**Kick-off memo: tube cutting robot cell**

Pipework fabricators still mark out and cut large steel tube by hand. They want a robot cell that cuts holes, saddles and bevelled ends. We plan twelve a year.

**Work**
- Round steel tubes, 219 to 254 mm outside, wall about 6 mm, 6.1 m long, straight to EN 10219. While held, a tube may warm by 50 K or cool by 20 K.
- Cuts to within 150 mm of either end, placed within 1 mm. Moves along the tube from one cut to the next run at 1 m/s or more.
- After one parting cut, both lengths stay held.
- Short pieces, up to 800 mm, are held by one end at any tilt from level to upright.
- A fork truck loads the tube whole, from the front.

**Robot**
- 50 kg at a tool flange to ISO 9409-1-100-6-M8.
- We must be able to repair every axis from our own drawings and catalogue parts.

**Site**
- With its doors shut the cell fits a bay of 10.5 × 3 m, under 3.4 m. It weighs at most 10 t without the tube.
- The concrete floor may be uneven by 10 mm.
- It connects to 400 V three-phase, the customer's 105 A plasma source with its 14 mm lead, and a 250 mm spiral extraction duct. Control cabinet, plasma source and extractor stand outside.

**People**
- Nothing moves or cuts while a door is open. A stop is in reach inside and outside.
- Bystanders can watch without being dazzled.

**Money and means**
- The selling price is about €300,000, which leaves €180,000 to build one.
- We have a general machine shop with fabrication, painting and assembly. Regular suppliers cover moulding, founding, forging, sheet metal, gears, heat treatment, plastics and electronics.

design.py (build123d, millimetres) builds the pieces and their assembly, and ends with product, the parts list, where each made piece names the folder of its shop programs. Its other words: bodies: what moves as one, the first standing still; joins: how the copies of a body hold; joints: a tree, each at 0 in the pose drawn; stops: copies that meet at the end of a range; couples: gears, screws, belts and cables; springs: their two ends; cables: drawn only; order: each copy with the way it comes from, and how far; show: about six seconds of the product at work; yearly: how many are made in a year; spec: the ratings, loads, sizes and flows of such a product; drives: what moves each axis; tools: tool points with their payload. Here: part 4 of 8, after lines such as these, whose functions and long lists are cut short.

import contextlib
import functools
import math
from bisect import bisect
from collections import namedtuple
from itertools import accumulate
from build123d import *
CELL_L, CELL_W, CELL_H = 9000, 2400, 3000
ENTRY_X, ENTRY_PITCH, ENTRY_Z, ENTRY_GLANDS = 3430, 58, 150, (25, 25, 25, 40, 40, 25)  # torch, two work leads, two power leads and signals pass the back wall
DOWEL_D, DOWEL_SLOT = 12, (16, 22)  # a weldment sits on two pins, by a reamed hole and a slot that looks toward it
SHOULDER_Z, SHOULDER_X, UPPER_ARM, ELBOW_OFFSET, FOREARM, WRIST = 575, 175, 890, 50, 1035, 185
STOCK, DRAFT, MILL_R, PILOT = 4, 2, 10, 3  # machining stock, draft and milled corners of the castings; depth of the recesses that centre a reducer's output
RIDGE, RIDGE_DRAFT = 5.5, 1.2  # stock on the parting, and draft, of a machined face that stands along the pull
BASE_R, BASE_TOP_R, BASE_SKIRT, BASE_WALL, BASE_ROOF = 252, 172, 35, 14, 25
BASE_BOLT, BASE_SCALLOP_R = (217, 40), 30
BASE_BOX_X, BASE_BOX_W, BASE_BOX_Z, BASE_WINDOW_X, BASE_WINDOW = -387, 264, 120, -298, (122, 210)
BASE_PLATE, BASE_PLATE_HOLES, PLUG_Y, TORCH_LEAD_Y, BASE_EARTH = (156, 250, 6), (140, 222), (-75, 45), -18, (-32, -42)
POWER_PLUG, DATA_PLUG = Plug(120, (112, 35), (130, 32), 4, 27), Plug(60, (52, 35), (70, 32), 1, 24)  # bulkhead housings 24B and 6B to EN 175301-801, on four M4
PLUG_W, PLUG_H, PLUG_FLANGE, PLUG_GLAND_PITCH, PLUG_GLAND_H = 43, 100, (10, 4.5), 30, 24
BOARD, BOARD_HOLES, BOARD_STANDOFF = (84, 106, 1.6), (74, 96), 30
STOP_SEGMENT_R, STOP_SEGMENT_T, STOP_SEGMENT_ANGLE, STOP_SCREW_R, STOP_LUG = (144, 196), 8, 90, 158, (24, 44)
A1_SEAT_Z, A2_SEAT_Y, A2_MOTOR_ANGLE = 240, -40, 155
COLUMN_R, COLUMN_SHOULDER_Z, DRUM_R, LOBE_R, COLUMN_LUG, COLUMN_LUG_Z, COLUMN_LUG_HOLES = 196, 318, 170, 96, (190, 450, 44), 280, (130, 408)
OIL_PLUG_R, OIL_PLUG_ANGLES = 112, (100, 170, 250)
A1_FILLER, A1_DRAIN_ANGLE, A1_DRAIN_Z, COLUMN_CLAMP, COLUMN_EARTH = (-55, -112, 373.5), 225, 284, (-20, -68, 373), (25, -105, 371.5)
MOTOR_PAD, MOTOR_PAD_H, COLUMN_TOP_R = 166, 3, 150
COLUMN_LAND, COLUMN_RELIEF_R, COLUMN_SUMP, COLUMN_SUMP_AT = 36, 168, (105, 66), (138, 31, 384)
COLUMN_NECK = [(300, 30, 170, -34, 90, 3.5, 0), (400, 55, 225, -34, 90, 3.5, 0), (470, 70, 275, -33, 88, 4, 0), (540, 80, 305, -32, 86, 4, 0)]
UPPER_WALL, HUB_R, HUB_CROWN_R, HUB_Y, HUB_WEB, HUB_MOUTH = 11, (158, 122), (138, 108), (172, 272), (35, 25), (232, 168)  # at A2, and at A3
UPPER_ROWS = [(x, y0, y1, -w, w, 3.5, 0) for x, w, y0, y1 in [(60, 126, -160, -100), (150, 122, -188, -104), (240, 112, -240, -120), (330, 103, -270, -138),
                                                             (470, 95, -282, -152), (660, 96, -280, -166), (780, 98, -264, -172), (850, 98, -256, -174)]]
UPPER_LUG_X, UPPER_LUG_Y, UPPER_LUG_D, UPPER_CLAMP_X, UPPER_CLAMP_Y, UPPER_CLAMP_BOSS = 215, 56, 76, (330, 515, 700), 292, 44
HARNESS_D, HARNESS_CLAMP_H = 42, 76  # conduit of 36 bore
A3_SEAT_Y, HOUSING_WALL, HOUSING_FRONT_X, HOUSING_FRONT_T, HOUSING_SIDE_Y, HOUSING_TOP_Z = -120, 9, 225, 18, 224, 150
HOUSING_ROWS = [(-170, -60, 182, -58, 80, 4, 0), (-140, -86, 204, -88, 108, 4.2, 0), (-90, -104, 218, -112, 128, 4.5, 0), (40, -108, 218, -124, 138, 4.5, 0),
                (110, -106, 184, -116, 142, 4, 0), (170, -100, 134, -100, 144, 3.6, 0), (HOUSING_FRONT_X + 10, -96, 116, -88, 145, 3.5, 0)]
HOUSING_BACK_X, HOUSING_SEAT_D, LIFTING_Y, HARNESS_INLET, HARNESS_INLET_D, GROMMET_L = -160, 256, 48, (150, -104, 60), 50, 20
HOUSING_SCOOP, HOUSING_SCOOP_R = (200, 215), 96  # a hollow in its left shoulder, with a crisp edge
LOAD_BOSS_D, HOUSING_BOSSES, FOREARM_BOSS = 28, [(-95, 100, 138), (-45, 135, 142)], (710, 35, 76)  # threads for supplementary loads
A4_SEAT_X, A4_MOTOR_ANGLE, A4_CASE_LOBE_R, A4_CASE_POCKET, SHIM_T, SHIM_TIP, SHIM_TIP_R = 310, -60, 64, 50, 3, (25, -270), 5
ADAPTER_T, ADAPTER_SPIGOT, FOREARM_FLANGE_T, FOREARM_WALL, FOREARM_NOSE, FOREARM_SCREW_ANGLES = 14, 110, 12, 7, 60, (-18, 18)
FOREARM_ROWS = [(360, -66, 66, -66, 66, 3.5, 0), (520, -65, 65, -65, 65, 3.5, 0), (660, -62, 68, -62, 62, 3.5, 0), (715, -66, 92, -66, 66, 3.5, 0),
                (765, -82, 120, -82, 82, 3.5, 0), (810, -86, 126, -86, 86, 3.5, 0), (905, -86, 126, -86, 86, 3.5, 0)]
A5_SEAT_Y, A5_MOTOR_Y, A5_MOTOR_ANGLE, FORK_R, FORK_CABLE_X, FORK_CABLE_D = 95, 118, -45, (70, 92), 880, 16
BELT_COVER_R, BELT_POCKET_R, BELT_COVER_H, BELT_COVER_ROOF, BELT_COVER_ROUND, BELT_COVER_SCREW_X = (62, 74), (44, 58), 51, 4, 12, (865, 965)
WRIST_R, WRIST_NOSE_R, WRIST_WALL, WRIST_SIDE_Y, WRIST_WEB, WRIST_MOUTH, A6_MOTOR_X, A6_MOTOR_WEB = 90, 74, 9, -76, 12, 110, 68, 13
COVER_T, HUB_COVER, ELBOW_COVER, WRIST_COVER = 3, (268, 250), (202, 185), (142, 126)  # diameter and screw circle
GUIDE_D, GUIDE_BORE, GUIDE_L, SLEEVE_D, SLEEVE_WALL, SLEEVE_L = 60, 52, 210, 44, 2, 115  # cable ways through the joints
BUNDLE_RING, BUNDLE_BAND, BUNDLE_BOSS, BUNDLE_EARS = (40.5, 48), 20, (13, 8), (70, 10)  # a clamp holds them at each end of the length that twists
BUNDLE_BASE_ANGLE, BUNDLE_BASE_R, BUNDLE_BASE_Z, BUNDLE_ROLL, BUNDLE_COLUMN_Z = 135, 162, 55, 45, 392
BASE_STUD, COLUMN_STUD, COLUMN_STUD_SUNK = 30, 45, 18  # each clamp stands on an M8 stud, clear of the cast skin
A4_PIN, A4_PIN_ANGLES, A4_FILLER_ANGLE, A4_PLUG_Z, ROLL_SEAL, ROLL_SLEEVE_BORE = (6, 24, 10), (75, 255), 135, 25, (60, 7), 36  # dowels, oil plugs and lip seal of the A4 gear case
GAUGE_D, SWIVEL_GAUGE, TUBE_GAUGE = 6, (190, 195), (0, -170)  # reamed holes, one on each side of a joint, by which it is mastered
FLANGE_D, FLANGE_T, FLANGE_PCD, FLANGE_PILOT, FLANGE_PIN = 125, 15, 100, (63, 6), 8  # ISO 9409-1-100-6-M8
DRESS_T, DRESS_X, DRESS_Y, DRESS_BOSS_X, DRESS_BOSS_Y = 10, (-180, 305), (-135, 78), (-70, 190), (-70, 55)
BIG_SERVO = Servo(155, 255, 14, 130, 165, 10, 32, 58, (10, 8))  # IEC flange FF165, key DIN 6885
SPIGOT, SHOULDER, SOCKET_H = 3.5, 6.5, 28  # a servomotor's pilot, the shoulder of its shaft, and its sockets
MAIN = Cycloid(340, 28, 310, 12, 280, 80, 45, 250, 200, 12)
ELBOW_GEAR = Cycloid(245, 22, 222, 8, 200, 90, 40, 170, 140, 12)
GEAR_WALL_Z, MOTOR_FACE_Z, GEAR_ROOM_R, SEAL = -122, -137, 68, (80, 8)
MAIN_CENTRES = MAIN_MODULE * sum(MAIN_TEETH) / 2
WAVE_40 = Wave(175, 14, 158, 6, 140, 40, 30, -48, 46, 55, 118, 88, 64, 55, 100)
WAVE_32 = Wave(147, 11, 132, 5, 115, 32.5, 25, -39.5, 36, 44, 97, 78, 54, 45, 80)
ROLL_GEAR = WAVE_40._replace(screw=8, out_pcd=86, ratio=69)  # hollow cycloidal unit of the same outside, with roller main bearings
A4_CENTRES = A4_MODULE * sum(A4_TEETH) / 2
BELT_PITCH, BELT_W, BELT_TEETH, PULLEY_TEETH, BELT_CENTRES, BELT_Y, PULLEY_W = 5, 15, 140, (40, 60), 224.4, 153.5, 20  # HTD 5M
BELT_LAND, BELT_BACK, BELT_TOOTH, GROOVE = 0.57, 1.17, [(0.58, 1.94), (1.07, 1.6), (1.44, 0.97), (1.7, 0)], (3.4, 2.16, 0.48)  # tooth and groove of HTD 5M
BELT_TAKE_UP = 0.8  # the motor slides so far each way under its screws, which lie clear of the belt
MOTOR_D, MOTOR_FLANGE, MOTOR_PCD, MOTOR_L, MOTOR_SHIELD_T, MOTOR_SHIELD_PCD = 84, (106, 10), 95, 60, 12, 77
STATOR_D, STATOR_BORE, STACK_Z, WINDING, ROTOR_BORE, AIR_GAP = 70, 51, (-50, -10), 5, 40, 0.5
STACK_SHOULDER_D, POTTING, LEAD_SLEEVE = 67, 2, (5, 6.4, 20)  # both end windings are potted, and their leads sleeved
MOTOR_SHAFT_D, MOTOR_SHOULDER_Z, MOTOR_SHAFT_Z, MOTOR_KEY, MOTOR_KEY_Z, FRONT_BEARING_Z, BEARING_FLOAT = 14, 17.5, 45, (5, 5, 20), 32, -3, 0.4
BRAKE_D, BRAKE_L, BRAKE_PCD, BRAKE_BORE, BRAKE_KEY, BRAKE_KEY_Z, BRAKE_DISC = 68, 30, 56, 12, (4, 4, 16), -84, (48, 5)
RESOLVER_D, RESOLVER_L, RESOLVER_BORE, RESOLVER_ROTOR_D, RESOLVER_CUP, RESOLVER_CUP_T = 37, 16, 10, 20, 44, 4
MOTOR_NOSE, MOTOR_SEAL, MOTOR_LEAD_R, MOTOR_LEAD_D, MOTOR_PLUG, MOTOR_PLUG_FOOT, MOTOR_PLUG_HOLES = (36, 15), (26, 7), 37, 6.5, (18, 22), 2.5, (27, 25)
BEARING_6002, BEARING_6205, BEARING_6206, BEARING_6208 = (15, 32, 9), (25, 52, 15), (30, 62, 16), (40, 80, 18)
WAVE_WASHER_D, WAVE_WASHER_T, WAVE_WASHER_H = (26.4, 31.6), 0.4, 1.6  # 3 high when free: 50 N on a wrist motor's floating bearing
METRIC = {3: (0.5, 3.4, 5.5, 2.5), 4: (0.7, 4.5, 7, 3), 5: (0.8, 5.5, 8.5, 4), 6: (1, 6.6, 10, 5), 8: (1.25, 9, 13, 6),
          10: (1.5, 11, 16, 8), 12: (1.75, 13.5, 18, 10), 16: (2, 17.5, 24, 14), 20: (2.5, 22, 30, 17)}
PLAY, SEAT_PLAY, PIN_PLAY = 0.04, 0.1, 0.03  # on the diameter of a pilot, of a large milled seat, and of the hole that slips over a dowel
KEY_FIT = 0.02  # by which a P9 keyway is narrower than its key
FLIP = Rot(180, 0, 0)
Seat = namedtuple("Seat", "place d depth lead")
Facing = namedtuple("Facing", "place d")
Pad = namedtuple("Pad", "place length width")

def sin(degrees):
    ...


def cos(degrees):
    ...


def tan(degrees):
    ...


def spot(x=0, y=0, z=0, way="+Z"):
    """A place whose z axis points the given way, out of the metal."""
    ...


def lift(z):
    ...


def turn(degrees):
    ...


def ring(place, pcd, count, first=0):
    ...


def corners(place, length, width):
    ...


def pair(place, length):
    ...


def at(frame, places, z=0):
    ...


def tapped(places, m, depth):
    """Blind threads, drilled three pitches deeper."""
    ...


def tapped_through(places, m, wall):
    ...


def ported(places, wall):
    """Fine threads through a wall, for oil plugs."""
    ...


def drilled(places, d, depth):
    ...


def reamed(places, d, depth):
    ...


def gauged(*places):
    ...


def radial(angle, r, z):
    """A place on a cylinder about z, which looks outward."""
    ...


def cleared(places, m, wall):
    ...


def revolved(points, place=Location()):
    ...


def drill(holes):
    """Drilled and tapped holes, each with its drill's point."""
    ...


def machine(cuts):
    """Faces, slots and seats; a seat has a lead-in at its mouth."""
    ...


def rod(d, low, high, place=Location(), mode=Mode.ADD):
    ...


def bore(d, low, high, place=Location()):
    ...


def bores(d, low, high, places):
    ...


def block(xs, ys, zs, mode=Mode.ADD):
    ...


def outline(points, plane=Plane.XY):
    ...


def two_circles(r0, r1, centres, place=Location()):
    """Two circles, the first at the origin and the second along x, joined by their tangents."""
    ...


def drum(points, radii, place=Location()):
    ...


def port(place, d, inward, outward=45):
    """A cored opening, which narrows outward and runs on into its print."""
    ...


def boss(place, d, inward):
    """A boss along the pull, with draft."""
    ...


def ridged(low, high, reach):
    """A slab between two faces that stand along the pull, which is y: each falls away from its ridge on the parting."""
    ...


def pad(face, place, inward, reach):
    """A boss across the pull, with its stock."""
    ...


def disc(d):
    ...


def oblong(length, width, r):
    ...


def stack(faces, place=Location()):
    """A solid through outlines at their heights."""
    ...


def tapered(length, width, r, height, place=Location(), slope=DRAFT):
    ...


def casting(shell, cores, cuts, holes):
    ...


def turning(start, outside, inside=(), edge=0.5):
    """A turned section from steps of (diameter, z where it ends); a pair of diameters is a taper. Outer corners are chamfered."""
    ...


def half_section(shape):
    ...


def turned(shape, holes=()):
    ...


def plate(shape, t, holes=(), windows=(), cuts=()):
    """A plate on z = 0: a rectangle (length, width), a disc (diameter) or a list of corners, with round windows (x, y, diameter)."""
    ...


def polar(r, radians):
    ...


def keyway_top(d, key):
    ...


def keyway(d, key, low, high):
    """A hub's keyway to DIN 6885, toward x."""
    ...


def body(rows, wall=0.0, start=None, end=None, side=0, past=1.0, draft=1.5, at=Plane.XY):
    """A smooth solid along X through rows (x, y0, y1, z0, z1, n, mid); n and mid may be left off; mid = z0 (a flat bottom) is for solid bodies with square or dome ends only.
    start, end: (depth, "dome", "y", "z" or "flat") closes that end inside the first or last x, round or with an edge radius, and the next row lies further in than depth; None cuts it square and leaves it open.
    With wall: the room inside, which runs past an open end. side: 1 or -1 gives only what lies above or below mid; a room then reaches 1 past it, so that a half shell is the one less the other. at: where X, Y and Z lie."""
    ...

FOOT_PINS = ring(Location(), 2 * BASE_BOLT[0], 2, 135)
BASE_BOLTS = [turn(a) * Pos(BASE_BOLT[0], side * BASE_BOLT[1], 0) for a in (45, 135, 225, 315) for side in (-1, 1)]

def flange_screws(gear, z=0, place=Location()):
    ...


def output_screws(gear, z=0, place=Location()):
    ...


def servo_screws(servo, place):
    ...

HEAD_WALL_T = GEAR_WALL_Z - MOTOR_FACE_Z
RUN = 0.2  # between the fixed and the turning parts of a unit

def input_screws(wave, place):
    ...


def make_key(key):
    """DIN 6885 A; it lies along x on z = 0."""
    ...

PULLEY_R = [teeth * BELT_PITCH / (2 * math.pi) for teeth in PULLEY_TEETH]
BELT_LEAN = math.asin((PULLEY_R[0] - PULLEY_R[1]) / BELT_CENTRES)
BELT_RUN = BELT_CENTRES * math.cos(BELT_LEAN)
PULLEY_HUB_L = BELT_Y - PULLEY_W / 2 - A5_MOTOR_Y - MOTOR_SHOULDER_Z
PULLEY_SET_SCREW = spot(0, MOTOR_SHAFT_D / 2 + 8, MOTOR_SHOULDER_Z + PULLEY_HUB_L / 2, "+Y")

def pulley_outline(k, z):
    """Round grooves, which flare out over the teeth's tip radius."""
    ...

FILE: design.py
def make_motor_pulley():
    low, od = MOTOR_SHOULDER_Z + PULLEY_HUB_L, 2 * (PULLEY_R[0] - BELT_LAND)
    with BuildPart() as pulley:
        extrude(pulley_outline(0, low), amount=PULLEY_W, dir=(0, 0, 1))
        for z in (low, low + PULLEY_W - 1.5):
            rod(od + 6, z, z + 1.5)
        rod(34, MOTOR_SHOULDER_Z, low)
        bore(MOTOR_SHAFT_D, 0, low + PULLEY_W)
        keyway(MOTOR_SHAFT_D, MOTOR_KEY, 0, low + PULLEY_W)
        bore(5, -10, 5, PULLEY_SET_SCREW)
    return pulley.part


def on_belt(s, h):
    """The point s along the pitch line, clockwise from the top of the motor's pulley, and h outside it."""
    a, (r1, r2) = BELT_LEAN, PULLEY_R
    wrap = r2 * (math.pi - 2 * a)
    if s < BELT_RUN:
        return (r1 + h) * math.sin(a) + s * math.cos(a), (r1 + h) * math.cos(a) - s * math.sin(a)
    if s < BELT_RUN + wrap:
        x, y = polar(r2 + h, math.pi / 2 - a - (s - BELT_RUN) / r2)
        return BELT_CENTRES + x, y
    s -= BELT_RUN + wrap
    if s < BELT_RUN:
        return BELT_CENTRES + (r2 + h) * math.sin(a) - s * math.cos(a), -(r2 + h) * math.cos(a) - s * math.sin(a)
    return polar(r1 + h, a - math.pi / 2 - (s - BELT_RUN) / r1)


BELT_START = (BELT_RUN + PULLEY_R[1] * (math.pi / 2 - BELT_LEAN)) % BELT_PITCH  # a tooth lies in each pulley's groove on the line of centres


def make_belt():
    tooth = [(-u, h) for u, h in BELT_TOOTH[::-1]] + BELT_TOOTH
    inside = [on_belt((BELT_START + k * BELT_PITCH + u) % (BELT_TEETH * BELT_PITCH), -BELT_LAND - h) for k in range(BELT_TEETH) for u, h in tooth]
    with BuildPart() as belt:
        with BuildSketch():
            add(two_circles(PULLEY_R[0] + BELT_BACK, PULLEY_R[1] + BELT_BACK, BELT_CENTRES))
            add(outline(inside), mode=Mode.SUBTRACT)
        extrude(amount=BELT_W / 2, both=True)
    return belt.part


# ======== Wrist motor, built three times: the flange's seat is z = 0

SHIELD_Z = -MOTOR_L - MOTOR_SHIELD_T
MOTOR_BEARING_Z = (SHIELD_Z + WAVE_WASHER_H, FRONT_BEARING_Z)  # the rear one floats, with its wave washer against the brake
BRAKE_Z = SHIELD_Z - BRAKE_L
RESOLVER_Z = BRAKE_Z - 2
BEARING_LIP, MOTOR_JOURNAL_D = BEARING_6002[1] - 5, BEARING_6002[0] + 0.01
MOTOR_HOUSING = turning(-MOTOR_L, [(MOTOR_D - SEAT_PLAY, 0), MOTOR_FLANGE, MOTOR_NOSE],
                        [(STATOR_D + PLAY, STACK_Z[1]), (STACK_SHOULDER_D, MOTOR_BEARING_Z[1]), (BEARING_6002[1] - 0.02, MOTOR_BEARING_Z[1] + BEARING_6002[2]),
                         (BEARING_LIP, MOTOR_NOSE[1] - MOTOR_SEAL[1]), (MOTOR_SEAL[0], MOTOR_NOSE[1])])
MOTOR_SCREWS = ring(lift(MOTOR_FLANGE[1]), MOTOR_PCD, 4, 45)
MOTOR_HOUSING_HOLES = drilled(MOTOR_SCREWS, 5 + 2 * BELT_TAKE_UP, MOTOR_FLANGE[1] + 1) + tapped(ring(spot(0, 0, -MOTOR_L, "-Z"), MOTOR_SHIELD_PCD, 4, 45), 3, 10)
MOTOR_LEAD_WAY = Seat(spot(-MOTOR_LEAD_R, 0, -MOTOR_L, "-Z"), MOTOR_LEAD_D, MOTOR_L + STACK_Z[0] - 1, 0)  # the stator's leads leave backward, within the barrel's diameter
MOTOR_SHIELD = turning(SHIELD_Z, [(MOTOR_D - 1, -MOTOR_L), (STATOR_D, 2.5 - MOTOR_L)],
                       [(BEARING_6002[1] + PLAY, MOTOR_BEARING_Z[0] + BEARING_6002[2] + BEARING_FLOAT), (BEARING_LIP, 2.5 - MOTOR_L)])
SHIELD_SCREWS = ring(spot(0, 0, SHIELD_Z, "-Z"), MOTOR_SHIELD_PCD, 4, 45)


def brake_screws(z):
    return ring(spot(0, 0, z, "-Z"), BRAKE_PCD, 3)


MOTOR_SHIELD_HOLES = (cleared(SHIELD_SCREWS, 3, MOTOR_SHIELD_T) + tapped_through(brake_screws(SHIELD_Z), 4, MOTOR_SHIELD_T + 2.5)
                      + drilled([spot(-MOTOR_LEAD_R, 0, SHIELD_Z, "-Z")], MOTOR_LEAD_D, MOTOR_SHIELD_T + 3))
MOTOR_SHAFT = turning(RESOLVER_Z - RESOLVER_L, [
    (RESOLVER_BORE - PLAY, RESOLVER_Z), (BRAKE_BORE - 0.02, MOTOR_BEARING_Z[0] - 1), (MOTOR_JOURNAL_D, MOTOR_BEARING_Z[0] + BEARING_6002[2]), (19, STACK_Z[0]),
    (ROTOR_BORE - PLAY, STACK_Z[1]), (ROTOR_BORE + 4, STACK_Z[1] + 3), (19, MOTOR_BEARING_Z[1]), (MOTOR_JOURNAL_D, MOTOR_SHOULDER_Z), (MOTOR_SHAFT_D, MOTOR_SHAFT_Z)], edge=0.3)
RESOLVER_HOLDER = turning(RESOLVER_Z - RESOLVER_L, [(RESOLVER_CUP, BRAKE_Z - RESOLVER_CUP_T), (BRAKE_D, BRAKE_Z)], [(RESOLVER_D + PLAY, RESOLVER_Z), (RESOLVER_D - 5, BRAKE_Z)])
HOLDER_SCREWS = brake_screws(BRAKE_Z - RESOLVER_CUP_T)
MOTOR_SOCKET = spot(0, 0, BRAKE_Z - RESOLVER_CUP_T, "-Z")
MOTOR_SOCKET_X, MOTOR_SOCKET_SCREWS = -(RESOLVER_CUP + MOTOR_PLUG[0]) / 2 - 1, pair(Pos(-MOTOR_PLUG_HOLES[0], 0, 0) * turn(90), MOTOR_PLUG_HOLES[1])
RESOLVER_HOLDER_HOLES = cleared(HOLDER_SCREWS, 4, RESOLVER_CUP_T) + tapped_through(at(MOTOR_SOCKET, MOTOR_SOCKET_SCREWS), 3, RESOLVER_CUP_T)


def key_seat(d, key, z):
    """The floor of a shaft's keyway, toward x, with the key's length along the shaft."""
    return spot(keyway_top(d, key) - 0.3 - key[1], 0, z, "+X") * turn(90)


SHAFT_KEYS = [(key_seat(MOTOR_SHAFT_D, MOTOR_KEY, MOTOR_KEY_Z), MOTOR_KEY), (key_seat(BRAKE_BORE, BRAKE_KEY, BRAKE_KEY_Z), BRAKE_KEY)]


def make_motor_housing():
    with BuildPart() as housing:
        revolve(half_section(MOTOR_HOUSING), Axis.Z)
        machine([MOTOR_LEAD_WAY])
        drill(MOTOR_HOUSING_HOLES)
    return housing.part


def make_motor_socket():
    """Stator, brake and resolver end here. The harness is plugged in on its slack, and goes through the seat ahead of the motor."""
    with BuildPart() as socket:
        extrude(oblong(8, MOTOR_PLUG_HOLES[1] + 8, 3).moved(Pos(-MOTOR_PLUG_HOLES[0], 0, 0)), amount=MOTOR_PLUG_FOOT)
        rod(MOTOR_PLUG[0], 0, MOTOR_PLUG[1], Pos(MOTOR_SOCKET_X, 0, 0))
        bores(METRIC[3][1], 0, MOTOR_PLUG_FOOT, MOTOR_SOCKET_SCREWS)
    return socket.part


def make_motor_shield():
    return turned(MOTOR_SHIELD, MOTOR_SHIELD_HOLES)


def make_motor_shaft():
    with BuildPart() as shaft:
        revolve(half_section(MOTOR_SHAFT), Axis.Z)
        for place, key in SHAFT_KEYS:
            add(make_key((key[0] - KEY_FIT, *key[1:])).moved(place), mode=Mode.SUBTRACT)
    return shaft.part


def make_resolver_holder():
    return turned(RESOLVER_HOLDER, RESOLVER_HOLDER_HOLES)


def winding():
    return drum([(STATOR_BORE / 2 + 1, STACK_Z[0] - WINDING), (STATOR_D / 2 - 2.5, STACK_Z[0] - WINDING), (STATOR_D / 2 - 2.5, STACK_Z[1] + WINDING),
                 (STATOR_BORE / 2 + 1, STACK_Z[1] + WINDING)], dict.fromkeys(range(4), 2))


def make_stator():
    with BuildPart() as stator:
        add(winding())
        rod(STATOR_D, *STACK_Z)
        bore(STATOR_BORE, *STACK_Z)
    return stator.part


def potting(d, low, high):
    """Cast under vacuum, round a mandrel in the stator's bore. It leaves no air between winding and housing, and its thinnest 1 mm bears 20 kV."""
    with BuildPart() as resin:
        rod(d, low, high)
        bore(STATOR_BORE, low, high)
        add(winding(), mode=Mode.SUBTRACT)
        bore(MOTOR_LEAD_D, -MOTOR_LEAD_WAY.depth, 0, MOTOR_LEAD_WAY.place)
    return resin.part


def make_front_potting():
    return potting(STACK_SHOULDER_D, STACK_Z[1], STACK_Z[1] + WINDING + POTTING)


def make_rear_potting():
    return potting(STATOR_D + PLAY, STACK_Z[0] - WINDING - POTTING, STACK_Z[0])


def make_lead_sleeve():
    inside, outside, length = LEAD_SLEEVE
    return plate(outside, length, windows=[(0, 0, inside)])


def make_rotor():
    return turned(turning(STACK_Z[0], [(STATOR_BORE - 2 * AIR_GAP, STACK_Z[1])], [(ROTOR_BORE, STACK_Z[1])], 0.3))


BRAKE_HUB = (22, BRAKE_KEY_Z - 10, BRAKE_KEY_Z + 10)
BRAKE_DISC_Z = (SHIELD_Z - 3 - BRAKE_DISC[1], SHIELD_Z - 3)


def make_brake():
    """Springs close it, and 24 V opens it."""
    with BuildPart() as brake:
        revolve(half_section(turning(BRAKE_Z, [(BRAKE_D, SHIELD_Z)], [(BRAKE_HUB[0] + 2, SHIELD_Z)])), Axis.Z)
        bore(BRAKE_DISC[0] + 1, BRAKE_DISC_Z[0] - RUN / 2, BRAKE_DISC_Z[1] + RUN / 2)
        bores(METRIC[4][1], -BRAKE_L, 0, brake_screws(BRAKE_Z))
    return brake.part


def make_brake_disc():
    with BuildPart() as hub:
        rod(*BRAKE_HUB)
        rod(BRAKE_DISC[0], *BRAKE_DISC_Z)
        bore(BRAKE_BORE, *BRAKE_HUB[1:])
        keyway(BRAKE_BORE, BRAKE_KEY, *BRAKE_HUB[1:])
    return hub.part


def make_resolver_stator():
    return turned(turning(RESOLVER_Z - RESOLVER_L, [(RESOLVER_D, RESOLVER_Z)], [(RESOLVER_ROTOR_D + 2 * AIR_GAP, RESOLVER_Z)], 0.3))


def make_resolver_rotor():
    return turned(turning(RESOLVER_Z - RESOLVER_L, [(RESOLVER_ROTOR_D, RESOLVER_Z)], [(RESOLVER_BORE, RESOLVER_Z)], 0.3))


A6_SEAT_X = WRIST - FLANGE_T - WAVE_32.face
HUB_FACE_Z, HUB_FLANGE_T = A6_SEAT_X + WAVE_32.input_z - A6_MOTOR_X, 8
DRIVE_HUB = turning(MOTOR_SHOULDER_Z + 1, [(2 * MOTOR_SHAFT_D, HUB_FACE_Z - HUB_FLANGE_T), (WAVE_32.input + 8, HUB_FACE_Z + PILOT)],
                    [(MOTOR_SHAFT_D + PLAY, HUB_FACE_Z), (WAVE_32.input + PLAY, HUB_FACE_Z + PILOT)])
DRIVE_HUB_SCREWS = input_screws(WAVE_32, spot(0, 0, HUB_FACE_Z - HUB_FLANGE_T, "-Z"))
DRIVE_HUB_HOLES = cleared(DRIVE_HUB_SCREWS, 4, HUB_FLANGE_T + PILOT)


def make_drive_hub():
    with BuildPart() as hub:
        revolve(half_section(DRIVE_HUB), Axis.Z)
        keyway(MOTOR_SHAFT_D, MOTOR_KEY, MOTOR_SHOULDER_Z, HUB_FACE_Z)
        drill(DRIVE_HUB_HOLES)
    return hub.part


# ======== Base: x forward, on the foot plate

BASE_SEAT_Z = A1_SEAT_Z - MAIN.face
BASE_TOP_Z, BASE_CEILING_Z, BASE_PARTING = BASE_SEAT_Z + PILOT, BASE_SEAT_Z - BASE_ROOF, 6
BASE_OUTPUT_SCREWS = output_screws(MAIN, place=spot(0, 0, BASE_CEILING_Z, "-Z"))
BASE_PINS = drilled(ring(lift(BASE_SKIRT), 2 * BASE_BOLT[0], 4, 45), 11, BASE_SKIRT + STOCK + 1)
WINDOW = Pos(BASE_WINDOW_X, 0, BASE_BOX_Z)
WINDOW_SCREWS = corners(Location(), *BASE_PLATE_HOLES)
STOP_SCREWS = [turn(side * STOP_SEGMENT_ANGLE / 3) * Pos(STOP_SCREW_R, 0, 0) for side in (-1, 1)]
BASE_BUNDLE_CLAMP = radial(BUNDLE_BASE_ANGLE, BUNDLE_BASE_R, BUNDLE_BASE_Z) * FLIP
BUNDLE_REACH = BUNDLE_RING[1] / 2 + BUNDLE_BOSS[1]
BUNDLE_EYE = spot(0, 0, BUNDLE_REACH, "+X")
BASE_CUTS = [Facing(spot(way="-Z"), 2 * BASE_R + 8), Facing(spot(0, 0, BASE_CEILING_Z, "-Z"), MAIN.out_pcd + 32),
             Facing(lift(BASE_TOP_Z), 2 * BASE_TOP_R + 8), Seat(lift(BASE_TOP_Z), MAIN.carrier + SEAT_PLAY, PILOT, 0.5), Seat(lift(BASE_SEAT_Z), GUIDE_D, BASE_ROOF, 0),
             Pad(WINDOW * Pos(-10, 0, 0), BASE_PLATE[0] + 30, BASE_BOX_W + 10)]
BASE_OUTPUT_HOLES = cleared(output_screws(MAIN, BASE_TOP_Z + STOCK), MAIN.out_screw, BASE_ROOF + PILOT + 2 * STOCK)
BASE_HOLES = (cleared(at(lift(BASE_SKIRT), BASE_BOLTS), 20, BASE_SKIRT) + tapped_through(at(WINDOW, WINDOW_SCREWS), 5, 12) + tapped(at(lift(BASE_TOP_Z), STOP_SCREWS), 6, 14)
              + reamed(at(lift(BASE_SKIRT) * turn(90), FOOT_PINS), DOWEL_D + PIN_PLAY, BASE_SKIRT + 1) + gauged(radial(0, BASE_TOP_R + 0.5, BASE_TOP_Z - 2 * GAUGE_D))
              + tapped_through([radial(BUNDLE_BASE_ANGLE, BASE_BOLT[0] - BASE_SCALLOP_R, BUNDLE_BASE_Z)], 8, BASE_WALL + STOCK))


def scallops(grow):
    """Pockets for the foot's screws."""
    r = BASE_SCALLOP_R + grow
    width, low = 2 * (BASE_BOLT[1] + r), BASE_SKIRT - 4 * grow
    return [tapered(4 * r, width, r, BASE_TOP_Z - low + 20, turn(a) * Pos(BASE_BOLT[0] + r, 0, low), -DRAFT) for a in (45, 135, 225, 315)]


def base_box(inset, low, high):
    length = -BASE_BOX_X - BASE_TOP_R / 2
    return tapered(length - 2 * inset, BASE_BOX_W + 8 - 2 * inset, 24 - inset, high - low, Pos(BASE_BOX_X - 4 + length / 2, 0, low))


@functools.cache
def base_shell():
    less = lambda height: height * tan(DRAFT)
    with BuildPart() as shell:
        add(drum([(0, -STOCK), (BASE_R - less(STOCK + BASE_PARTING), -STOCK), (BASE_R, BASE_PARTING), (BASE_R - less(BASE_SKIRT), BASE_SKIRT + 8),
                  (BASE_TOP_R + 1, BASE_CEILING_Z), (BASE_TOP_R, BASE_TOP_Z + STOCK), (0, BASE_TOP_Z + STOCK)], {3: 20, 4: 30}))
        add(base_box(0, BASE_PARTING, BASE_BOX_Z + STOCK))
        add(scallops(0), mode=Mode.SUBTRACT)
    return shell.part

@functools.cache
def base_cores():
    foot, inset = BASE_R - 62, 1.2 * BASE_WALL
    with BuildPart() as core:
        add(revolved([(0, 18), (BASE_R - inset - 2, 18), (BASE_R - inset - 2, BASE_SKIRT + 4), (BASE_TOP_R - inset + 4, BASE_CEILING_Z - STOCK), (0, BASE_CEILING_Z - STOCK)]))
        add(base_box(BASE_WALL - 2, 18, BASE_BOX_Z - 12))
        add(tapered(*BASE_WINDOW, 16, 60, WINDOW * lift(-14)))
        add(stack([(-40, disc(2 * foot - 4)), (20, disc(2 * foot))]))
        add(scallops(BASE_WALL), mode=Mode.SUBTRACT)
    return [core.part]


def make_base():
    return casting(base_shell(), base_cores(), BASE_CUTS, BASE_OUTPUT_HOLES + BASE_PINS + BASE_HOLES)


def make_bundle_clamp():
    """Two rubber-lined halves, which are screwed together by their ears; it stands on its threaded boss."""
    half = BUNDLE_BAND / 2
    with BuildPart() as clamp:
        rod(BUNDLE_RING[1], -half, half, BUNDLE_EYE)
        rod(BUNDLE_BOSS[0], 0, BUNDLE_REACH)
        with Locations(BUNDLE_EYE):
            Box(*BUNDLE_EARS, BUNDLE_BAND)
        bore(BUNDLE_RING[0], -half, half, BUNDLE_EYE)
        bore(8, 0, BUNDLE_REACH)
    return clamp.part


PLUG_PLACES = [Pos(0, y, BASE_PLATE[2]) for y in PLUG_Y]
PLUGS = (POWER_PLUG, DATA_PLUG)
BOARD_AT, BOARD_SCREWS = Pos(0, PLUG_Y[1], 0), corners(Location(), *BOARD_HOLES)
STANDOFFS = at(BOARD_AT, BOARD_SCREWS)
PLATE_EARTH, TORCH_GLAND = spot(*BASE_EARTH, 0, "-Z") * turn(90), Pos(0, TORCH_LEAD_Y, BASE_PLATE[2])
CONNECTOR_HOLES = (cleared(at(lift(BASE_PLATE[2]), WINDOW_SCREWS), 5, BASE_PLATE[2]) + cleared(at(lift(BASE_PLATE[2]), STANDOFFS), 3, BASE_PLATE[2])
                   + tapped_through([screw for place, plug in zip(PLUG_PLACES, PLUGS) for screw in corners(place, *plug.holes)], 4, BASE_PLATE[2]) + tapped_through([PLATE_EARTH], 6, BASE_PLATE[2]))


def make_connector_plate():
    with BuildPart() as connector_plate:
        with BuildSketch():
            Rectangle(*BASE_PLATE[:2])
            for y, plug in zip(PLUG_Y, PLUGS):
                with Locations((0, y)):
                    RectangleRounded(*plug.window, 2, mode=Mode.SUBTRACT)
            with Locations((0, TORCH_LEAD_Y)):
                Circle((ENTRY_GLANDS[0] + 0.5) / 2, mode=Mode.SUBTRACT)
        extrude(amount=BASE_PLATE[2])
        drill(CONNECTOR_HOLES)
    return connector_plate.part


def plug_outlets(plug):
    return [Pos((k - (plug.entries - 1) / 2) * PLUG_GLAND_PITCH, 0, PLUG_H + PLUG_GLAND_H) for k in range(plug.entries)]


def make_connector(plug):
    """Keyed socket on its gasket, with the hooded plug, which has a gland on top for each cable."""
    with BuildPart() as connector:
        extrude(oblong(plug.length, PLUG_W, 6), amount=PLUG_H)
        chamfer(connector.faces().sort_by(Axis.Z)[-1].edges(), 1.5)
        extrude(oblong(plug.length + 2 * PLUG_FLANGE[0], PLUG_W, 4), amount=PLUG_FLANGE[1])
        bores(METRIC[4][1], 0, PLUG_FLANGE[1], corners(Location(), *plug.holes))
        for place in plug_outlets(plug):
            rod(plug.gland, -PLUG_GLAND_H, 0, place)
    return connector.part


def make_standoff():
    with BuildPart() as standoff:
        with BuildSketch():
            RegularPolygon(2.75, 6, major_radius=False)
        extrude(amount=BOARD_STANDOFF)
        bores(3, 0, 8, [Location(), lift(BOARD_STANDOFF - 8)])
    return standoff.part


def make_resolver_board():
    return plate(BOARD[:2], BOARD[2], windows=[(place.position.X, place.position.Y, 3.2) for place in BOARD_SCREWS])


def make_stop_segment():
    """Marks the base's front, and shields its gauge hole."""
    with BuildPart() as segment:
        with BuildSketch():
            Circle(STOP_SEGMENT_R[1])
            Circle(STOP_SEGMENT_R[0], mode=Mode.SUBTRACT)
            add(outline([(0, 0), *[(2 * BASE_R, side * 2 * BASE_R * tan(STOP_SEGMENT_ANGLE / 2)) for side in (-1, 1)]]), mode=Mode.INTERSECT)
            with Locations((STOP_SEGMENT_R[1], 0)):
                RectangleRounded(2 * STOP_LUG[0], STOP_LUG[1], MILL_R)
            with Locations(*STOP_SCREWS):
                Circle(METRIC[6][1] / 2, mode=Mode.SUBTRACT)
        extrude(amount=STOP_SEGMENT_T)
    return segment.part


# ======== Column: x forward and y left, with z from the base's foot. Reducers, motors, plugs and the screws in its top are set in liquid gasket.

A1_DRIVE = spot(0, 0, A1_SEAT_Z, "-Z") * turn(180)
A2_DRIVE = spot(SHOULDER_X, A2_SEAT_Y, SHOULDER_Z, "-Y") * turn(A2_MOTOR_ANGLE)
MAIN_MOTOR = Pos(MAIN_CENTRES, 0, MOTOR_FACE_Z)
A1_MOTOR, A2_MOTOR = A1_DRIVE * MAIN_MOTOR, A2_DRIVE * MAIN_MOTOR * turn(-A2_MOTOR_ANGLE + 180)
A1_SEAL = A1_DRIVE * lift(GEAR_WALL_Z)
OIL_PLUGS = [A2_DRIVE * turn(a) * Pos(OIL_PLUG_R, 0, MOTOR_FACE_Z + MOTOR_PAD_H) * FLIP for a in OIL_PLUG_ANGLES]
A1_PLUGS = [Pos(*A1_FILLER), turn(A1_DRAIN_ANGLE) * spot(COLUMN_R - 0.5, 0, A1_DRAIN_Z, "+X")]
COLUMN_CLAMP_PLACE, COLUMN_EARTH_PLACE = [Pos(*where) * turn(90) for where in (COLUMN_CLAMP, COLUMN_EARTH)]
COLUMN_BUNDLE_CLAMP = spot(BUNDLE_REACH, 0, BUNDLE_COLUMN_Z, "-X") * turn(90)
COLUMN_CUTS = [Facing(A1_DRIVE, 2 * COLUMN_R + 8), Seat(A1_DRIVE, MAIN.body + SEAT_PLAY, COLUMN_LAND + 1, 1), Seat(A1_SEAL, *SEAL, 1), Seat(A1_SEAL, GUIDE_D + 2, HEAD_WALL_T + 2, 0),
               Facing(A2_DRIVE, MAIN.od + 4), Seat(A2_DRIVE, MAIN.body + SEAT_PLAY, MAIN.depth + 2, 1),
               Pad(A1_MOTOR * FLIP, MOTOR_PAD + 4, MOTOR_PAD + 40), Seat(A1_MOTOR * FLIP, BIG_SERVO.pilot + PLAY, SPIGOT + 1, 0),
               Facing(COLUMN_CLAMP_PLACE, UPPER_CLAMP_BOSS), Facing(COLUMN_EARTH_PLACE, UPPER_CLAMP_BOSS),
               Pad(A2_MOTOR * FLIP, MOTOR_PAD + 8, MOTOR_PAD + 8), Seat(A2_MOTOR * FLIP, BIG_SERVO.pilot + SEAT_PLAY, SPIGOT + 1, 1)]
COLUMN_FIRST = (drilled(corners(lift(COLUMN_LUG_Z + COLUMN_LUG[2] / 2), *COLUMN_LUG_HOLES), 11, COLUMN_LUG[2])
                + ported(OIL_PLUGS, HEAD_WALL_T))
COLUMN_HOLES = (tapped(flange_screws(MAIN, place=A1_DRIVE) + flange_screws(MAIN, place=A2_DRIVE), MAIN.screw, 24)
                + tapped(servo_screws(BIG_SERVO, A1_MOTOR * FLIP) + servo_screws(BIG_SERVO, A2_MOTOR * FLIP), BIG_SERVO.screw, 19)
                + ported(A1_PLUGS[:1], 12) + ported(A1_PLUGS[1:], COLUMN_R - COLUMN_RELIEF_R)
                + tapped_through([COLUMN_CLAMP_PLACE], 8, 12) + tapped_through([COLUMN_EARTH_PLACE], 6, 12)
                + tapped([COLUMN_BUNDLE_CLAMP * lift(BUNDLE_BOSS[1] + COLUMN_STUD_SUNK - COLUMN_STUD)], 8, COLUMN_STUD_SUNK + 2)
                + gauged(radial(0, COLUMN_R, A1_SEAT_Z + 2 * GAUGE_D), A2_DRIVE * radial(-A2_MOTOR_ANGLE, DRUM_R - 1, -2 * GAUGE_D)))


@functools.cache
def column_shell():
    top, far = A1_SEAT_Z - MOTOR_FACE_Z, A2_SEAT_Y - MOTOR_FACE_Z - MOTOR_PAD_H
    drawn_in = lambda y, more=0: two_circles(*[r - abs(y) * tan(DRAFT) - more for r in (DRUM_R, LOBE_R)], MAIN_CENTRES)
    lug = lambda y: oblong(COLUMN_LUG[0] - 2 * abs(y) * tan(DRAFT), COLUMN_LUG[2] - 2 * abs(y) * tan(DRAFT), 16 - abs(y) * tan(DRAFT))
    turret = drum([(0, A1_SEAT_Z - 20), (COLUMN_R, A1_SEAT_Z - 20), (COLUMN_R, COLUMN_SHOULDER_Z), (COLUMN_TOP_R - 8, top + 8), (0, top + 8)], {2: 30})
    square = outline([(x * MOTOR_PAD / 2 + x * 2 * (not y), x * y * MOTOR_PAD / 2) for x in (1, -1) for y in (-1, 0, 1)])
    with BuildPart() as shell:
        add(turret & ridged(A1_SEAT_Z - RIDGE, top - 1, COLUMN_R + 1))
        add(pad(square.fillet_2d(16, [v for v in square.vertices() if v.Y]), spot(-MAIN_CENTRES, 0, top), top - A1_SEAT_Z - 60, MOTOR_PAD / 2))
        add(stack([(-y, lug(y)) for y in (-COLUMN_LUG[1] / 2, 0, COLUMN_LUG[1] / 2)], spot(0, 0, COLUMN_LUG_Z, "-Y")))
        add(stack([(A2_SEAT_Y - y, drawn_in(y, more)) for y, more in ((A2_SEAT_Y - STOCK, 0), (0, 0), (far - 12, 0), (far - 4, 3), (far, 10))], A2_DRIVE))
        add(tapered(MOTOR_PAD + 8, MOTOR_PAD + 8, 20, far + MOTOR_PAD_H + STOCK, A2_MOTOR * FLIP * lift(-far - MOTOR_PAD_H)))
        add(body(COLUMN_NECK, draft=DRAFT, at=Plane((0, 0, 0), (0, 0, 1), (0, 1, 0))))
    return shell.part


@functools.cache
def column_cores():
    with BuildPart() as core:
        rod(MAIN.body - 2 * STOCK, GEAR_WALL_Z, 0)
        add(port(Location(), MAIN.body - 2 * STOCK, 0))
        rod(2 * GEAR_ROOM_R, GEAR_WALL_Z, 8 - MAIN.depth, Pos(MAIN_CENTRES, 0, 0))
        add(port(MAIN_MOTOR * FLIP, BIG_SERVO.pilot - 2 * STOCK, HEAD_WALL_T + 1, 30))
    with BuildPart() as lower:
        add(core.part)
        add(revolved([(0, -COLUMN_LAND), (COLUMN_RELIEF_R, -COLUMN_LAND), (COLUMN_RELIEF_R, -MAIN.depth - 2), (MAIN.body / 2 - 2 * STOCK, GEAR_WALL_Z), (0, GEAR_WALL_Z)]))
    with BuildPart() as upper:
        add(core.part.moved(A2_DRIVE))
        rod(2 * GEAR_ROOM_R, GEAR_WALL_Z, -COLUMN_LAND, A2_DRIVE * Pos(MAIN_CENTRES, 0, 0))
        extrude(oblong(*COLUMN_SUMP, 22).moved(Pos(*COLUMN_SUMP_AT)), amount=SHOULDER_Z - COLUMN_SUMP_AT[2] - 60, dir=(0, 0, 1))
    return [lower.part.moved(A1_DRIVE), upper.part]


def make_column():
    return casting(column_shell(), column_cores(), COLUMN_CUTS, COLUMN_FIRST + COLUMN_HOLES)


# ======== Upper arm: x from A2 to A3; it lies to the right, toward -y

Hub = namedtuple("Hub", "x gear seat cover r crown outside web mouth")
HUBS = [Hub(*sizes) for sizes in zip((0, UPPER_ARM), (MAIN, ELBOW_GEAR), (MAIN.face - A2_SEAT_Y, ELBOW_GEAR.face - A3_SEAT_Y), (HUB_COVER, ELBOW_COVER),
                                     HUB_R, HUB_CROWN_R, HUB_Y, HUB_WEB, HUB_MOUTH)]
HUB_LIP = 14
CLAMP_PLACES = [spot(x, -UPPER_CLAMP_Y, 0, "-Y") for x in UPPER_CLAMP_X]


def outward(hub, depth):
    return spot(hub.x, -depth, 0, "-Y")


def cover_screws(cover, place=Location()):
    return ring(place, cover[1], 6, 30)


def hub_cuts(hub):
    inner = spot(hub.x, PILOT - hub.seat, 0, "+Y")
    return [Facing(inner, 2 * hub.r + 4), Seat(inner, hub.gear.carrier + SEAT_PLAY, PILOT, 0.5),
            Facing(outward(hub, hub.outside), 2 * hub.crown + 6),
            Seat(outward(hub, hub.outside), hub.mouth, HUB_LIP + 1, 1), Facing(outward(hub, hub.seat + hub.web), hub.mouth - 4)]


UPPER_CUTS = [cut for hub in HUBS for cut in hub_cuts(hub)] + [Facing(place, UPPER_CLAMP_BOSS + 4) for place in CLAMP_PLACES]
UPPER_FIRST = [hole for hub in HUBS for hole in cleared(output_screws(hub.gear, place=spot(hub.x, PILOT + RIDGE - hub.seat, 0, "+Y")), hub.gear.out_screw, hub.web + PILOT + STOCK + RIDGE)]
UPPER_HOLES = ([hole for hub in HUBS for hole in tapped_through(cover_screws(hub.cover, outward(hub, hub.outside)), 5, HUB_LIP)] + tapped(CLAMP_PLACES, 8, 14)
               + gauged(*[outward(hub, hub.seat) * radial(angle, hub.r, 2 * GAUGE_D) for hub, angle in zip(HUBS, (-90, 0))]))


@functools.cache
def upper_arm_shell():
    with BuildPart() as shell:
        add(body(UPPER_ROWS, draft=DRAFT))
        for hub in HUBS:
            low, high = hub.seat - PILOT - RIDGE, hub.outside + RIDGE
            barrel = drum([(0, low - 20), (hub.r, low - 20), (hub.r, high - 45), (hub.crown - 6, high + 12), (0, high + 12)], {2: 60})
            add((barrel & ridged(low, high, hub.r + 1)).moved(outward(hub, 0)))
        add(drum([(0, -90), (UPPER_LUG_D / 2, -90), (UPPER_LUG_D / 2, -8), (0, 0)], {2: 16}, spot(UPPER_LUG_X, -UPPER_LUG_Y, 0, "+Y")))
        add([pad(disc(UPPER_CLAMP_BOSS), place, 40, UPPER_CLAMP_BOSS / 2) for place in CLAMP_PLACES])
    return shell.part


@functools.cache
def upper_arm_cores():
    with BuildPart() as core:
        add(body(UPPER_ROWS, UPPER_WALL, past=0, draft=DRAFT))
        for hub in HUBS:
            floor, ceiling, place = hub.seat + hub.web + STOCK, hub.outside - HUB_LIP, outward(hub, 0)
            bore(2 * hub.r, 0, floor, place)
            bore(2 * hub.r, ceiling, 2 * hub.outside, place)
            rod(2 * hub.crown - 12, floor, ceiling, place)
            add(port(outward(hub, hub.outside), hub.mouth - 2 * STOCK, HUB_LIP + 1))
    return [core.part]


def make_upper_arm():
    return casting(upper_arm_shell(), upper_arm_cores(), UPPER_CUTS, UPPER_FIRST + UPPER_HOLES)


def make_cover(cover):
    return plate(cover[0], COVER_T, windows=[(place.position.X, place.position.Y, METRIC[5][1]) for place in cover_screws(cover)])


def make_shoulder_cover():
    return make_cover(HUB_COVER)


def make_elbow_cover():
    return make_cover(ELBOW_COVER)


def make_wrist_cover():
    return make_cover(WRIST_COVER)


def make_harness_clamp():
    """A saddle with one screw under the hose."""
    with BuildPart() as clamp:
        rod(HARNESS_D + 26, -20, 20, spot(0, 0, HARNESS_CLAMP_H, "+X"))
        rod(UPPER_CLAMP_BOSS - 6, 0, HARNESS_CLAMP_H - HARNESS_D / 2)
        bore(HARNESS_D + 1, -21, 21, spot(0, 0, HARNESS_CLAMP_H, "+X"))
        bore(METRIC[8][1], 0, 8)
        bore(METRIC[8][2] + 1, 8, 3 * HARNESS_CLAMP_H)
    return clamp.part


# ======== Arm housing: A3 is the y axis, and x runs along the forearm

A3_DRIVE = spot(0, A3_SEAT_Y, 0, "-Y")
A4_DRIVE = spot(A4_SEAT_X, 0, ELBOW_OFFSET, "+X") * turn(A4_MOTOR_ANGLE)
A4_CASE_L = A4_SEAT_X - HOUSING_FRONT_X - SHIM_T
A4_FRONT = A4_DRIVE * lift(HOUSING_FRONT_X - A4_SEAT_X)
A4_MOTOR = A4_FRONT * Pos(A4_CENTRES, 0, 0)
A4_CASE_R = ROLL_GEAR.od / 2 + 3
A4_LONG_SCREWS = [place for place in flange_screws(ROLL_GEAR) if place.position.X < A4_CENTRES * cos(45)]
A4_SHORT_SCREWS = [place for place in flange_screws(ROLL_GEAR) if place.position.X > A4_CENTRES * cos(45)]
A4_PINS = [turn(a) * Pos(ROLL_GEAR.pcd / 2, 0, 0) for a in A4_PIN_ANGLES]
A4_PLUGS = [radial(A4_FILLER_ANGLE, A4_CASE_R, A4_PLUG_Z), Pos(A4_CENTRES, 0, 0) * radial(-90 - A4_MOTOR_ANGLE, A4_CASE_LOBE_R, A4_PLUG_Z)]
HOUSING_SIDE = spot(0, HOUSING_SIDE_Y, 0, "+Y")
HOUSING_INLET = spot(*HARNESS_INLET, "-Y")
DRESS_BOSSES = [Pos(x, y, HOUSING_TOP_Z) for x in DRESS_BOSS_X for y in DRESS_BOSS_Y]
LIFTING_HOLES = [spot(HOUSING_BACK_X, A4_MOTOR.position.Y + side * LIFTING_Y / 2, A4_MOTOR.position.Z, "-X") for side in (-1, 1)]
HOUSING_CUTS = [Facing(A3_DRIVE, HOUSING_SEAT_D + 6), Seat(A3_DRIVE, ELBOW_GEAR.body + SEAT_PLAY, 40, 1), Seat(HOUSING_INLET, HARNESS_INLET_D, 36, 0),
                Facing(HOUSING_SIDE, ELBOW_COVER[0] + 10), Seat(HOUSING_SIDE, HUB_MOUTH[1], 44, 1),
                Pad(spot(HOUSING_FRONT_X, 10, 28, "+X"), 250, 270), Seat(A4_MOTOR, MOTOR_D, HOUSING_FRONT_T + 1, 1),
                Seat(A4_FRONT, SLEEVE_D + 2, HOUSING_FRONT_T + 1, 0), Seat(A4_FRONT, ROLL_SEAL[0], ROLL_SEAL[1] + 1, 1)]
HOUSING_FIRST = tapped_through(LIFTING_HOLES, 12, HOUSING_WALL + 4)
HOUSING_HOLES = (tapped(flange_screws(ELBOW_GEAR, place=A3_DRIVE), ELBOW_GEAR.screw, 20) + tapped(cover_screws(ELBOW_COVER, HOUSING_SIDE), 5, 11)
                 + tapped(at(A4_FRONT, A4_LONG_SCREWS), ROLL_GEAR.screw, 23) + tapped(at(A4_MOTOR, MOTOR_SCREWS, -MOTOR_FLANGE[1]), 5, 12) + tapped(DRESS_BOSSES, 8, 14)
                 + tapped([Pos(*where) for where in HOUSING_BOSSES], 8, 10)
                 + reamed(at(A4_FRONT, A4_PINS), A4_PIN[0], A4_PIN[2] + 1) + gauged(A3_DRIVE * radial(90, HOUSING_SEAT_D / 2, -GAUGE_D)))


def scoop(r):
    """It widens both ways from the parting."""
    wide = r + HOUSING_TOP_Z * tan(DRAFT)
    return revolved([(0, -HOUSING_TOP_Z), (wide, -HOUSING_TOP_Z), (r, 0), (wide, HOUSING_TOP_Z), (0, HOUSING_TOP_Z)], Pos(*HOUSING_SCOOP))


@functools.cache
def arm_housing_shell():
    with BuildPart() as shell:
        add(body(HOUSING_ROWS, draft=DRAFT))
        add(scoop(HOUSING_SCOOP_R), mode=Mode.SUBTRACT)
        add(ridged(HOUSING_BACK_X, HOUSING_FRONT_X + RIDGE, 160).moved(spot(way="+X")), mode=Mode.INTERSECT)
        add(pad(disc(HOUSING_SEAT_D), A3_DRIVE, 50, HOUSING_SEAT_D / 2))
        add(pad(disc(ELBOW_COVER[0] + 4), HOUSING_SIDE, 60, ELBOW_COVER[0] / 2 + 2))
        add([boss(place, 30, 70) for place in DRESS_BOSSES])
        add([boss(Pos(*where), LOAD_BOSS_D, 30) for where in HOUSING_BOSSES])
    return shell.part


@functools.cache
def arm_housing_cores():
    with BuildPart() as core:
        add(body(HOUSING_ROWS, HOUSING_WALL, draft=DRAFT))
        add(scoop(HOUSING_SCOOP_R + HOUSING_WALL), mode=Mode.SUBTRACT)
        block((HOUSING_FRONT_X - HOUSING_FRONT_T, A4_SEAT_X), (-CELL_W, CELL_W), (-CELL_W, CELL_W), Mode.SUBTRACT)
        block((-CELL_W, HOUSING_BACK_X + HOUSING_WALL + 4), (-CELL_W, CELL_W), (-CELL_W, CELL_W), Mode.SUBTRACT)
        bore(HOUSING_SEAT_D - 8, -32, 0, A3_DRIVE)
        rod(ELBOW_GEAR.body + 4, -ELBOW_GEAR.depth - 2, -32, A3_DRIVE)
        add(port(A3_DRIVE, ELBOW_GEAR.body - STOCK, 33))
        add(port(A4_MOTOR, MOTOR_D - 2 * STOCK, HOUSING_FRONT_T + 1))
    return [core.part]


def make_arm_housing():
    return casting(arm_housing_shell(), arm_housing_cores(), HOUSING_CUTS, HOUSING_FIRST + HOUSING_HOLES)


def make_grommet():
    r = HARNESS_INLET_D / 2
    with BuildPart() as grommet:
        add(drum([(HARNESS_D / 2, -GROMMET_L), (r - 0.05, -GROMMET_L), (r - 0.05, 0), (HARNESS_D / 2, 0)], {0: 2, 3: 2}))
    return grommet.part


GEAR_CASE_TOP = lift(A4_CASE_L)
GEAR_CASE_CUTS = [Seat(GEAR_CASE_TOP, ROLL_GEAR.body + SEAT_PLAY, A4_CASE_L, 1), Seat(spot(A4_CENTRES, 0, 0, "-Z"), MOTOR_FLANGE[0] + 2, A4_CASE_POCKET, 0)]
GEAR_CASE_HOLES = (cleared(at(GEAR_CASE_TOP, A4_LONG_SCREWS) + [place * FLIP for place in A4_LONG_SCREWS], ROLL_GEAR.screw, A4_CASE_L / 2)
                   + tapped(at(GEAR_CASE_TOP, A4_SHORT_SCREWS), ROLL_GEAR.screw, 18) + reamed([place * FLIP for place in A4_PINS], A4_PIN[0] + PIN_PLAY, A4_PIN[1] - A4_PIN[2])
                   + ported(A4_PLUGS[:1], A4_CASE_R - ROLL_GEAR.body / 2) + ported(A4_PLUGS[1:], A4_CASE_LOBE_R - MOTOR_FLANGE[0] / 2)
                   + gauged(radial(135 - A4_MOTOR_ANGLE, A4_CASE_R, A4_CASE_L - 2 * GAUGE_D)))


def gear_case_outline():
    return two_circles(A4_CASE_R, A4_CASE_LOBE_R, A4_CENTRES)


def make_gear_case():
    """Dowelled to the housing. Its gears run in oil: shim, motor, reducer and plugs are set in liquid gasket."""
    with BuildPart() as case:
        extrude(gear_case_outline(), amount=A4_CASE_L, dir=(0, 0, 1))
        machine(GEAR_CASE_CUTS)
        drill(GEAR_CASE_HOLES)
    return case.part


def make_shim_plate():
    """Sets the A4 gears in line; its tongue is a flag that shows where A3 stands."""
    tongue = outline([(A4_CENTRES * cos(A4_MOTOR_ANGLE) + side * A4_CASE_LOBE_R * 0.95, A4_CENTRES * sin(A4_MOTOR_ANGLE)) for side in (-1, 1)] + [(SHIM_TIP[0], SHIM_TIP[1] - ELBOW_OFFSET)])
    tongue = tongue.fillet_2d(SHIM_TIP_R, tongue.vertices().sort_by(Axis.Y)[:1])
    with BuildPart() as shim:
        with BuildSketch():
            add(gear_case_outline())
            add(tongue.moved(turn(-A4_MOTOR_ANGLE)))
            Circle(ROLL_GEAR.body / 2, mode=Mode.SUBTRACT)
            with Locations((A4_CENTRES, 0)):
                Circle(MOTOR_FLANGE[0] / 2 + 1, mode=Mode.SUBTRACT)
            for places, m in ((A4_LONG_SCREWS, ROLL_GEAR.screw), (A4_PINS, A4_PIN[0])):
                with Locations(*places):
                    Circle(METRIC[m][1] / 2, mode=Mode.SUBTRACT)
        extrude(amount=SHIM_T)
    return shim.part


# ======== Forearm: A4 is the x axis, with x from A3

FOREARM_X = A4_SEAT_X + ROLL_GEAR.face + ADAPTER_T
ADAPTER_TOP = ROLL_GEAR.face + ADAPTER_T
ADAPTER = turning(ROLL_GEAR.face - PILOT, [(ROLL_GEAR.od, ADAPTER_TOP), (ADAPTER_SPIGOT - SEAT_PLAY, ADAPTER_TOP + PILOT)], [(ROLL_GEAR.carrier + PLAY, ROLL_GEAR.face), (SLEEVE_D + PLAY, ADAPTER_TOP + PILOT)])
ADAPTER_SCREWS = output_screws(ROLL_GEAR, ADAPTER_TOP + PILOT)
FOREARM_SCREWS = [turn(90 * k + a) * Pos(ROLL_GEAR.pcd / 2, 0, 0) for k in range(4) for a in FOREARM_SCREW_ANGLES]
ADAPTER_HOLES = (cleared(ADAPTER_SCREWS, ROLL_GEAR.screw, ADAPTER_T + 2 * PILOT) + tapped_through(at(lift(ADAPTER_TOP), FOREARM_SCREWS), ROLL_GEAR.screw, ADAPTER_T + PILOT)
                 + gauged(radial(135, ROLL_GEAR.od / 2, ROLL_GEAR.face + GAUGE_D)))
ROLL_SLEEVE = turning(HOUSING_FRONT_X - HOUSING_FRONT_T - A4_SEAT_X, [(SLEEVE_D, ADAPTER_TOP + PILOT)], [(ROLL_SLEEVE_BORE, ADAPTER_TOP + PILOT)], 1.5)
FOREARM_ROOT, FOREARM_FLANGE = spot(FOREARM_X, 0, 0, "-X"), spot(FOREARM_X + FOREARM_FLANGE_T, 0, 0, "+X")
A5_DRIVE = spot(FOREARM, A5_SEAT_Y, 0, "-Y")
A5_MOTOR_X, FORK_Y = FOREARM - BELT_CENTRES, A5_SEAT_Y + WAVE_40.depth
A5_MOTOR = spot(A5_MOTOR_X, A5_MOTOR_Y, 0, "+Y")
A5_MOTOR_FITTED = A5_MOTOR * turn(A5_MOTOR_ANGLE)
BELT_SIDE = spot(A5_MOTOR_X, FORK_Y, 0, "+Y") * turn(180)
BELT_COVER_SCREWS = [Pos(x - A5_MOTOR_X, side * round(BELT_POCKET_R[0] + 8 + (BELT_POCKET_R[1] - BELT_POCKET_R[0]) * (x - A5_MOTOR_X) / BELT_CENTRES), 0)
                     for x in BELT_COVER_SCREW_X for side in (-1, 1)]

FOREARM_CUTS = [Facing(FOREARM_ROOT, ROLL_GEAR.od + 6), Seat(FOREARM_ROOT, ADAPTER_SPIGOT, PILOT + 1, 0.5),
                Facing(A5_DRIVE, 2 * FORK_R[1] + 4), Seat(A5_DRIVE, WAVE_40.body + SEAT_PLAY, WAVE_40.depth, 1),
                Pad(BELT_SIDE * Pos((BELT_CENTRES + FORK_R[1] - FORK_R[0]) / 2, 0, 0), BELT_CENTRES + sum(FORK_R) + 8, 2 * FORK_R[1] + 8),
                Seat(BELT_SIDE, MOTOR_FLANGE[0] + 2, FORK_Y - A5_MOTOR_Y, 0.5), Seat(A5_MOTOR, MOTOR_D + 2 * BELT_TAKE_UP, 20, 0.5)]
FOREARM_HOLES = (cleared(at(FOREARM_ROOT, FOREARM_SCREWS), ROLL_GEAR.screw, FOREARM_FLANGE_T) + tapped(flange_screws(WAVE_40, place=A5_DRIVE), 6, 14)
                 + tapped(at(A5_MOTOR_FITTED, MOTOR_SCREWS, -MOTOR_FLANGE[1]), 5, 12) + tapped(at(BELT_SIDE, BELT_COVER_SCREWS), 5, 12)
                 + drilled([spot(FORK_CABLE_X, FORK_Y, 0, "+Y")], FORK_CABLE_D, 75) + tapped([Pos(*FOREARM_BOSS)], 6, 9) + gauged(A5_DRIVE * radial(75, FORK_R[1], -2 * GAUGE_D)))


@functools.cache
def forearm_shell():
    with BuildPart() as shell:
        add(body(FOREARM_ROWS, end=(FOREARM_NOSE, "y"), draft=DRAFT))
        add(pad(disc(ROLL_GEAR.od), FOREARM_ROOT, FOREARM_FLANGE_T + STOCK, ROLL_GEAR.od / 2).split(Plane(FOREARM_FLANGE), Keep.BOTTOM))
        add(pad(two_circles(*FORK_R, BELT_CENTRES), BELT_SIDE, WAVE_40.depth + RIDGE, FORK_R[1]))
        add(boss(Pos(*FOREARM_BOSS), LOAD_BOSS_D, 30))
    return shell.part


@functools.cache
def forearm_cores():
    with BuildPart() as core:
        add(body(FOREARM_ROWS, FOREARM_WALL, end=(FOREARM_NOSE, "y"), draft=DRAFT))
        block((0, FOREARM_X + FOREARM_FLANGE_T), (-CELL_W, CELL_W), (-CELL_W, CELL_W), Mode.SUBTRACT)
        block((A5_MOTOR_X - FORK_R[0], FOREARM), (A5_MOTOR_Y - 18, CELL_W), (-CELL_W, CELL_W), Mode.SUBTRACT)
        add(port(FOREARM_ROOT, ADAPTER_SPIGOT - 2 * STOCK, FOREARM_FLANGE_T + 1))
        add(port(A5_MOTOR, MOTOR_D - 2 * STOCK, 19, 60))
    return [core.part]


def make_forearm():
    return casting(forearm_shell(), forearm_cores(), FOREARM_CUTS, FOREARM_HOLES)


def make_forearm_adapter():
    return turned(ADAPTER, ADAPTER_HOLES)


def make_roll_sleeve():
    """Leads the wrist's cable through the oil of the gear case; the housing's seal runs on it."""
    return turned(ROLL_SLEEVE)


BELT_COVER_GRIP = 40
BELT_COVER_CUTS = [Seat(place, METRIC[5][2] + 1, BELT_COVER_H - BELT_COVER_GRIP, 0) for place in at(lift(BELT_COVER_H), BELT_COVER_SCREWS)]
BELT_COVER_HOLES = cleared(at(lift(BELT_COVER_H), BELT_COVER_SCREWS), 5, BELT_COVER_H)


def make_belt_cover():
    with BuildPart() as cover:
        extrude(two_circles(*BELT_COVER_R, BELT_CENTRES), amount=BELT_COVER_H, dir=(0, 0, 1))
        fillet(cover.faces().sort_by(Axis.Z)[-1].edges(), BELT_COVER_ROUND)
        extrude(two_circles(*BELT_POCKET_R, BELT_CENTRES), amount=BELT_COVER_H - BELT_COVER_ROOF, dir=(0, 0, 1), mode=Mode.SUBTRACT)
        machine(BELT_COVER_CUTS)
        drill(BELT_COVER_HOLES)
    return cover.part


# ======== Wrist: A5 is the y axis, and x runs to the flange

WRIST_SEAT_Y = A5_SEAT_Y - WAVE_40.face
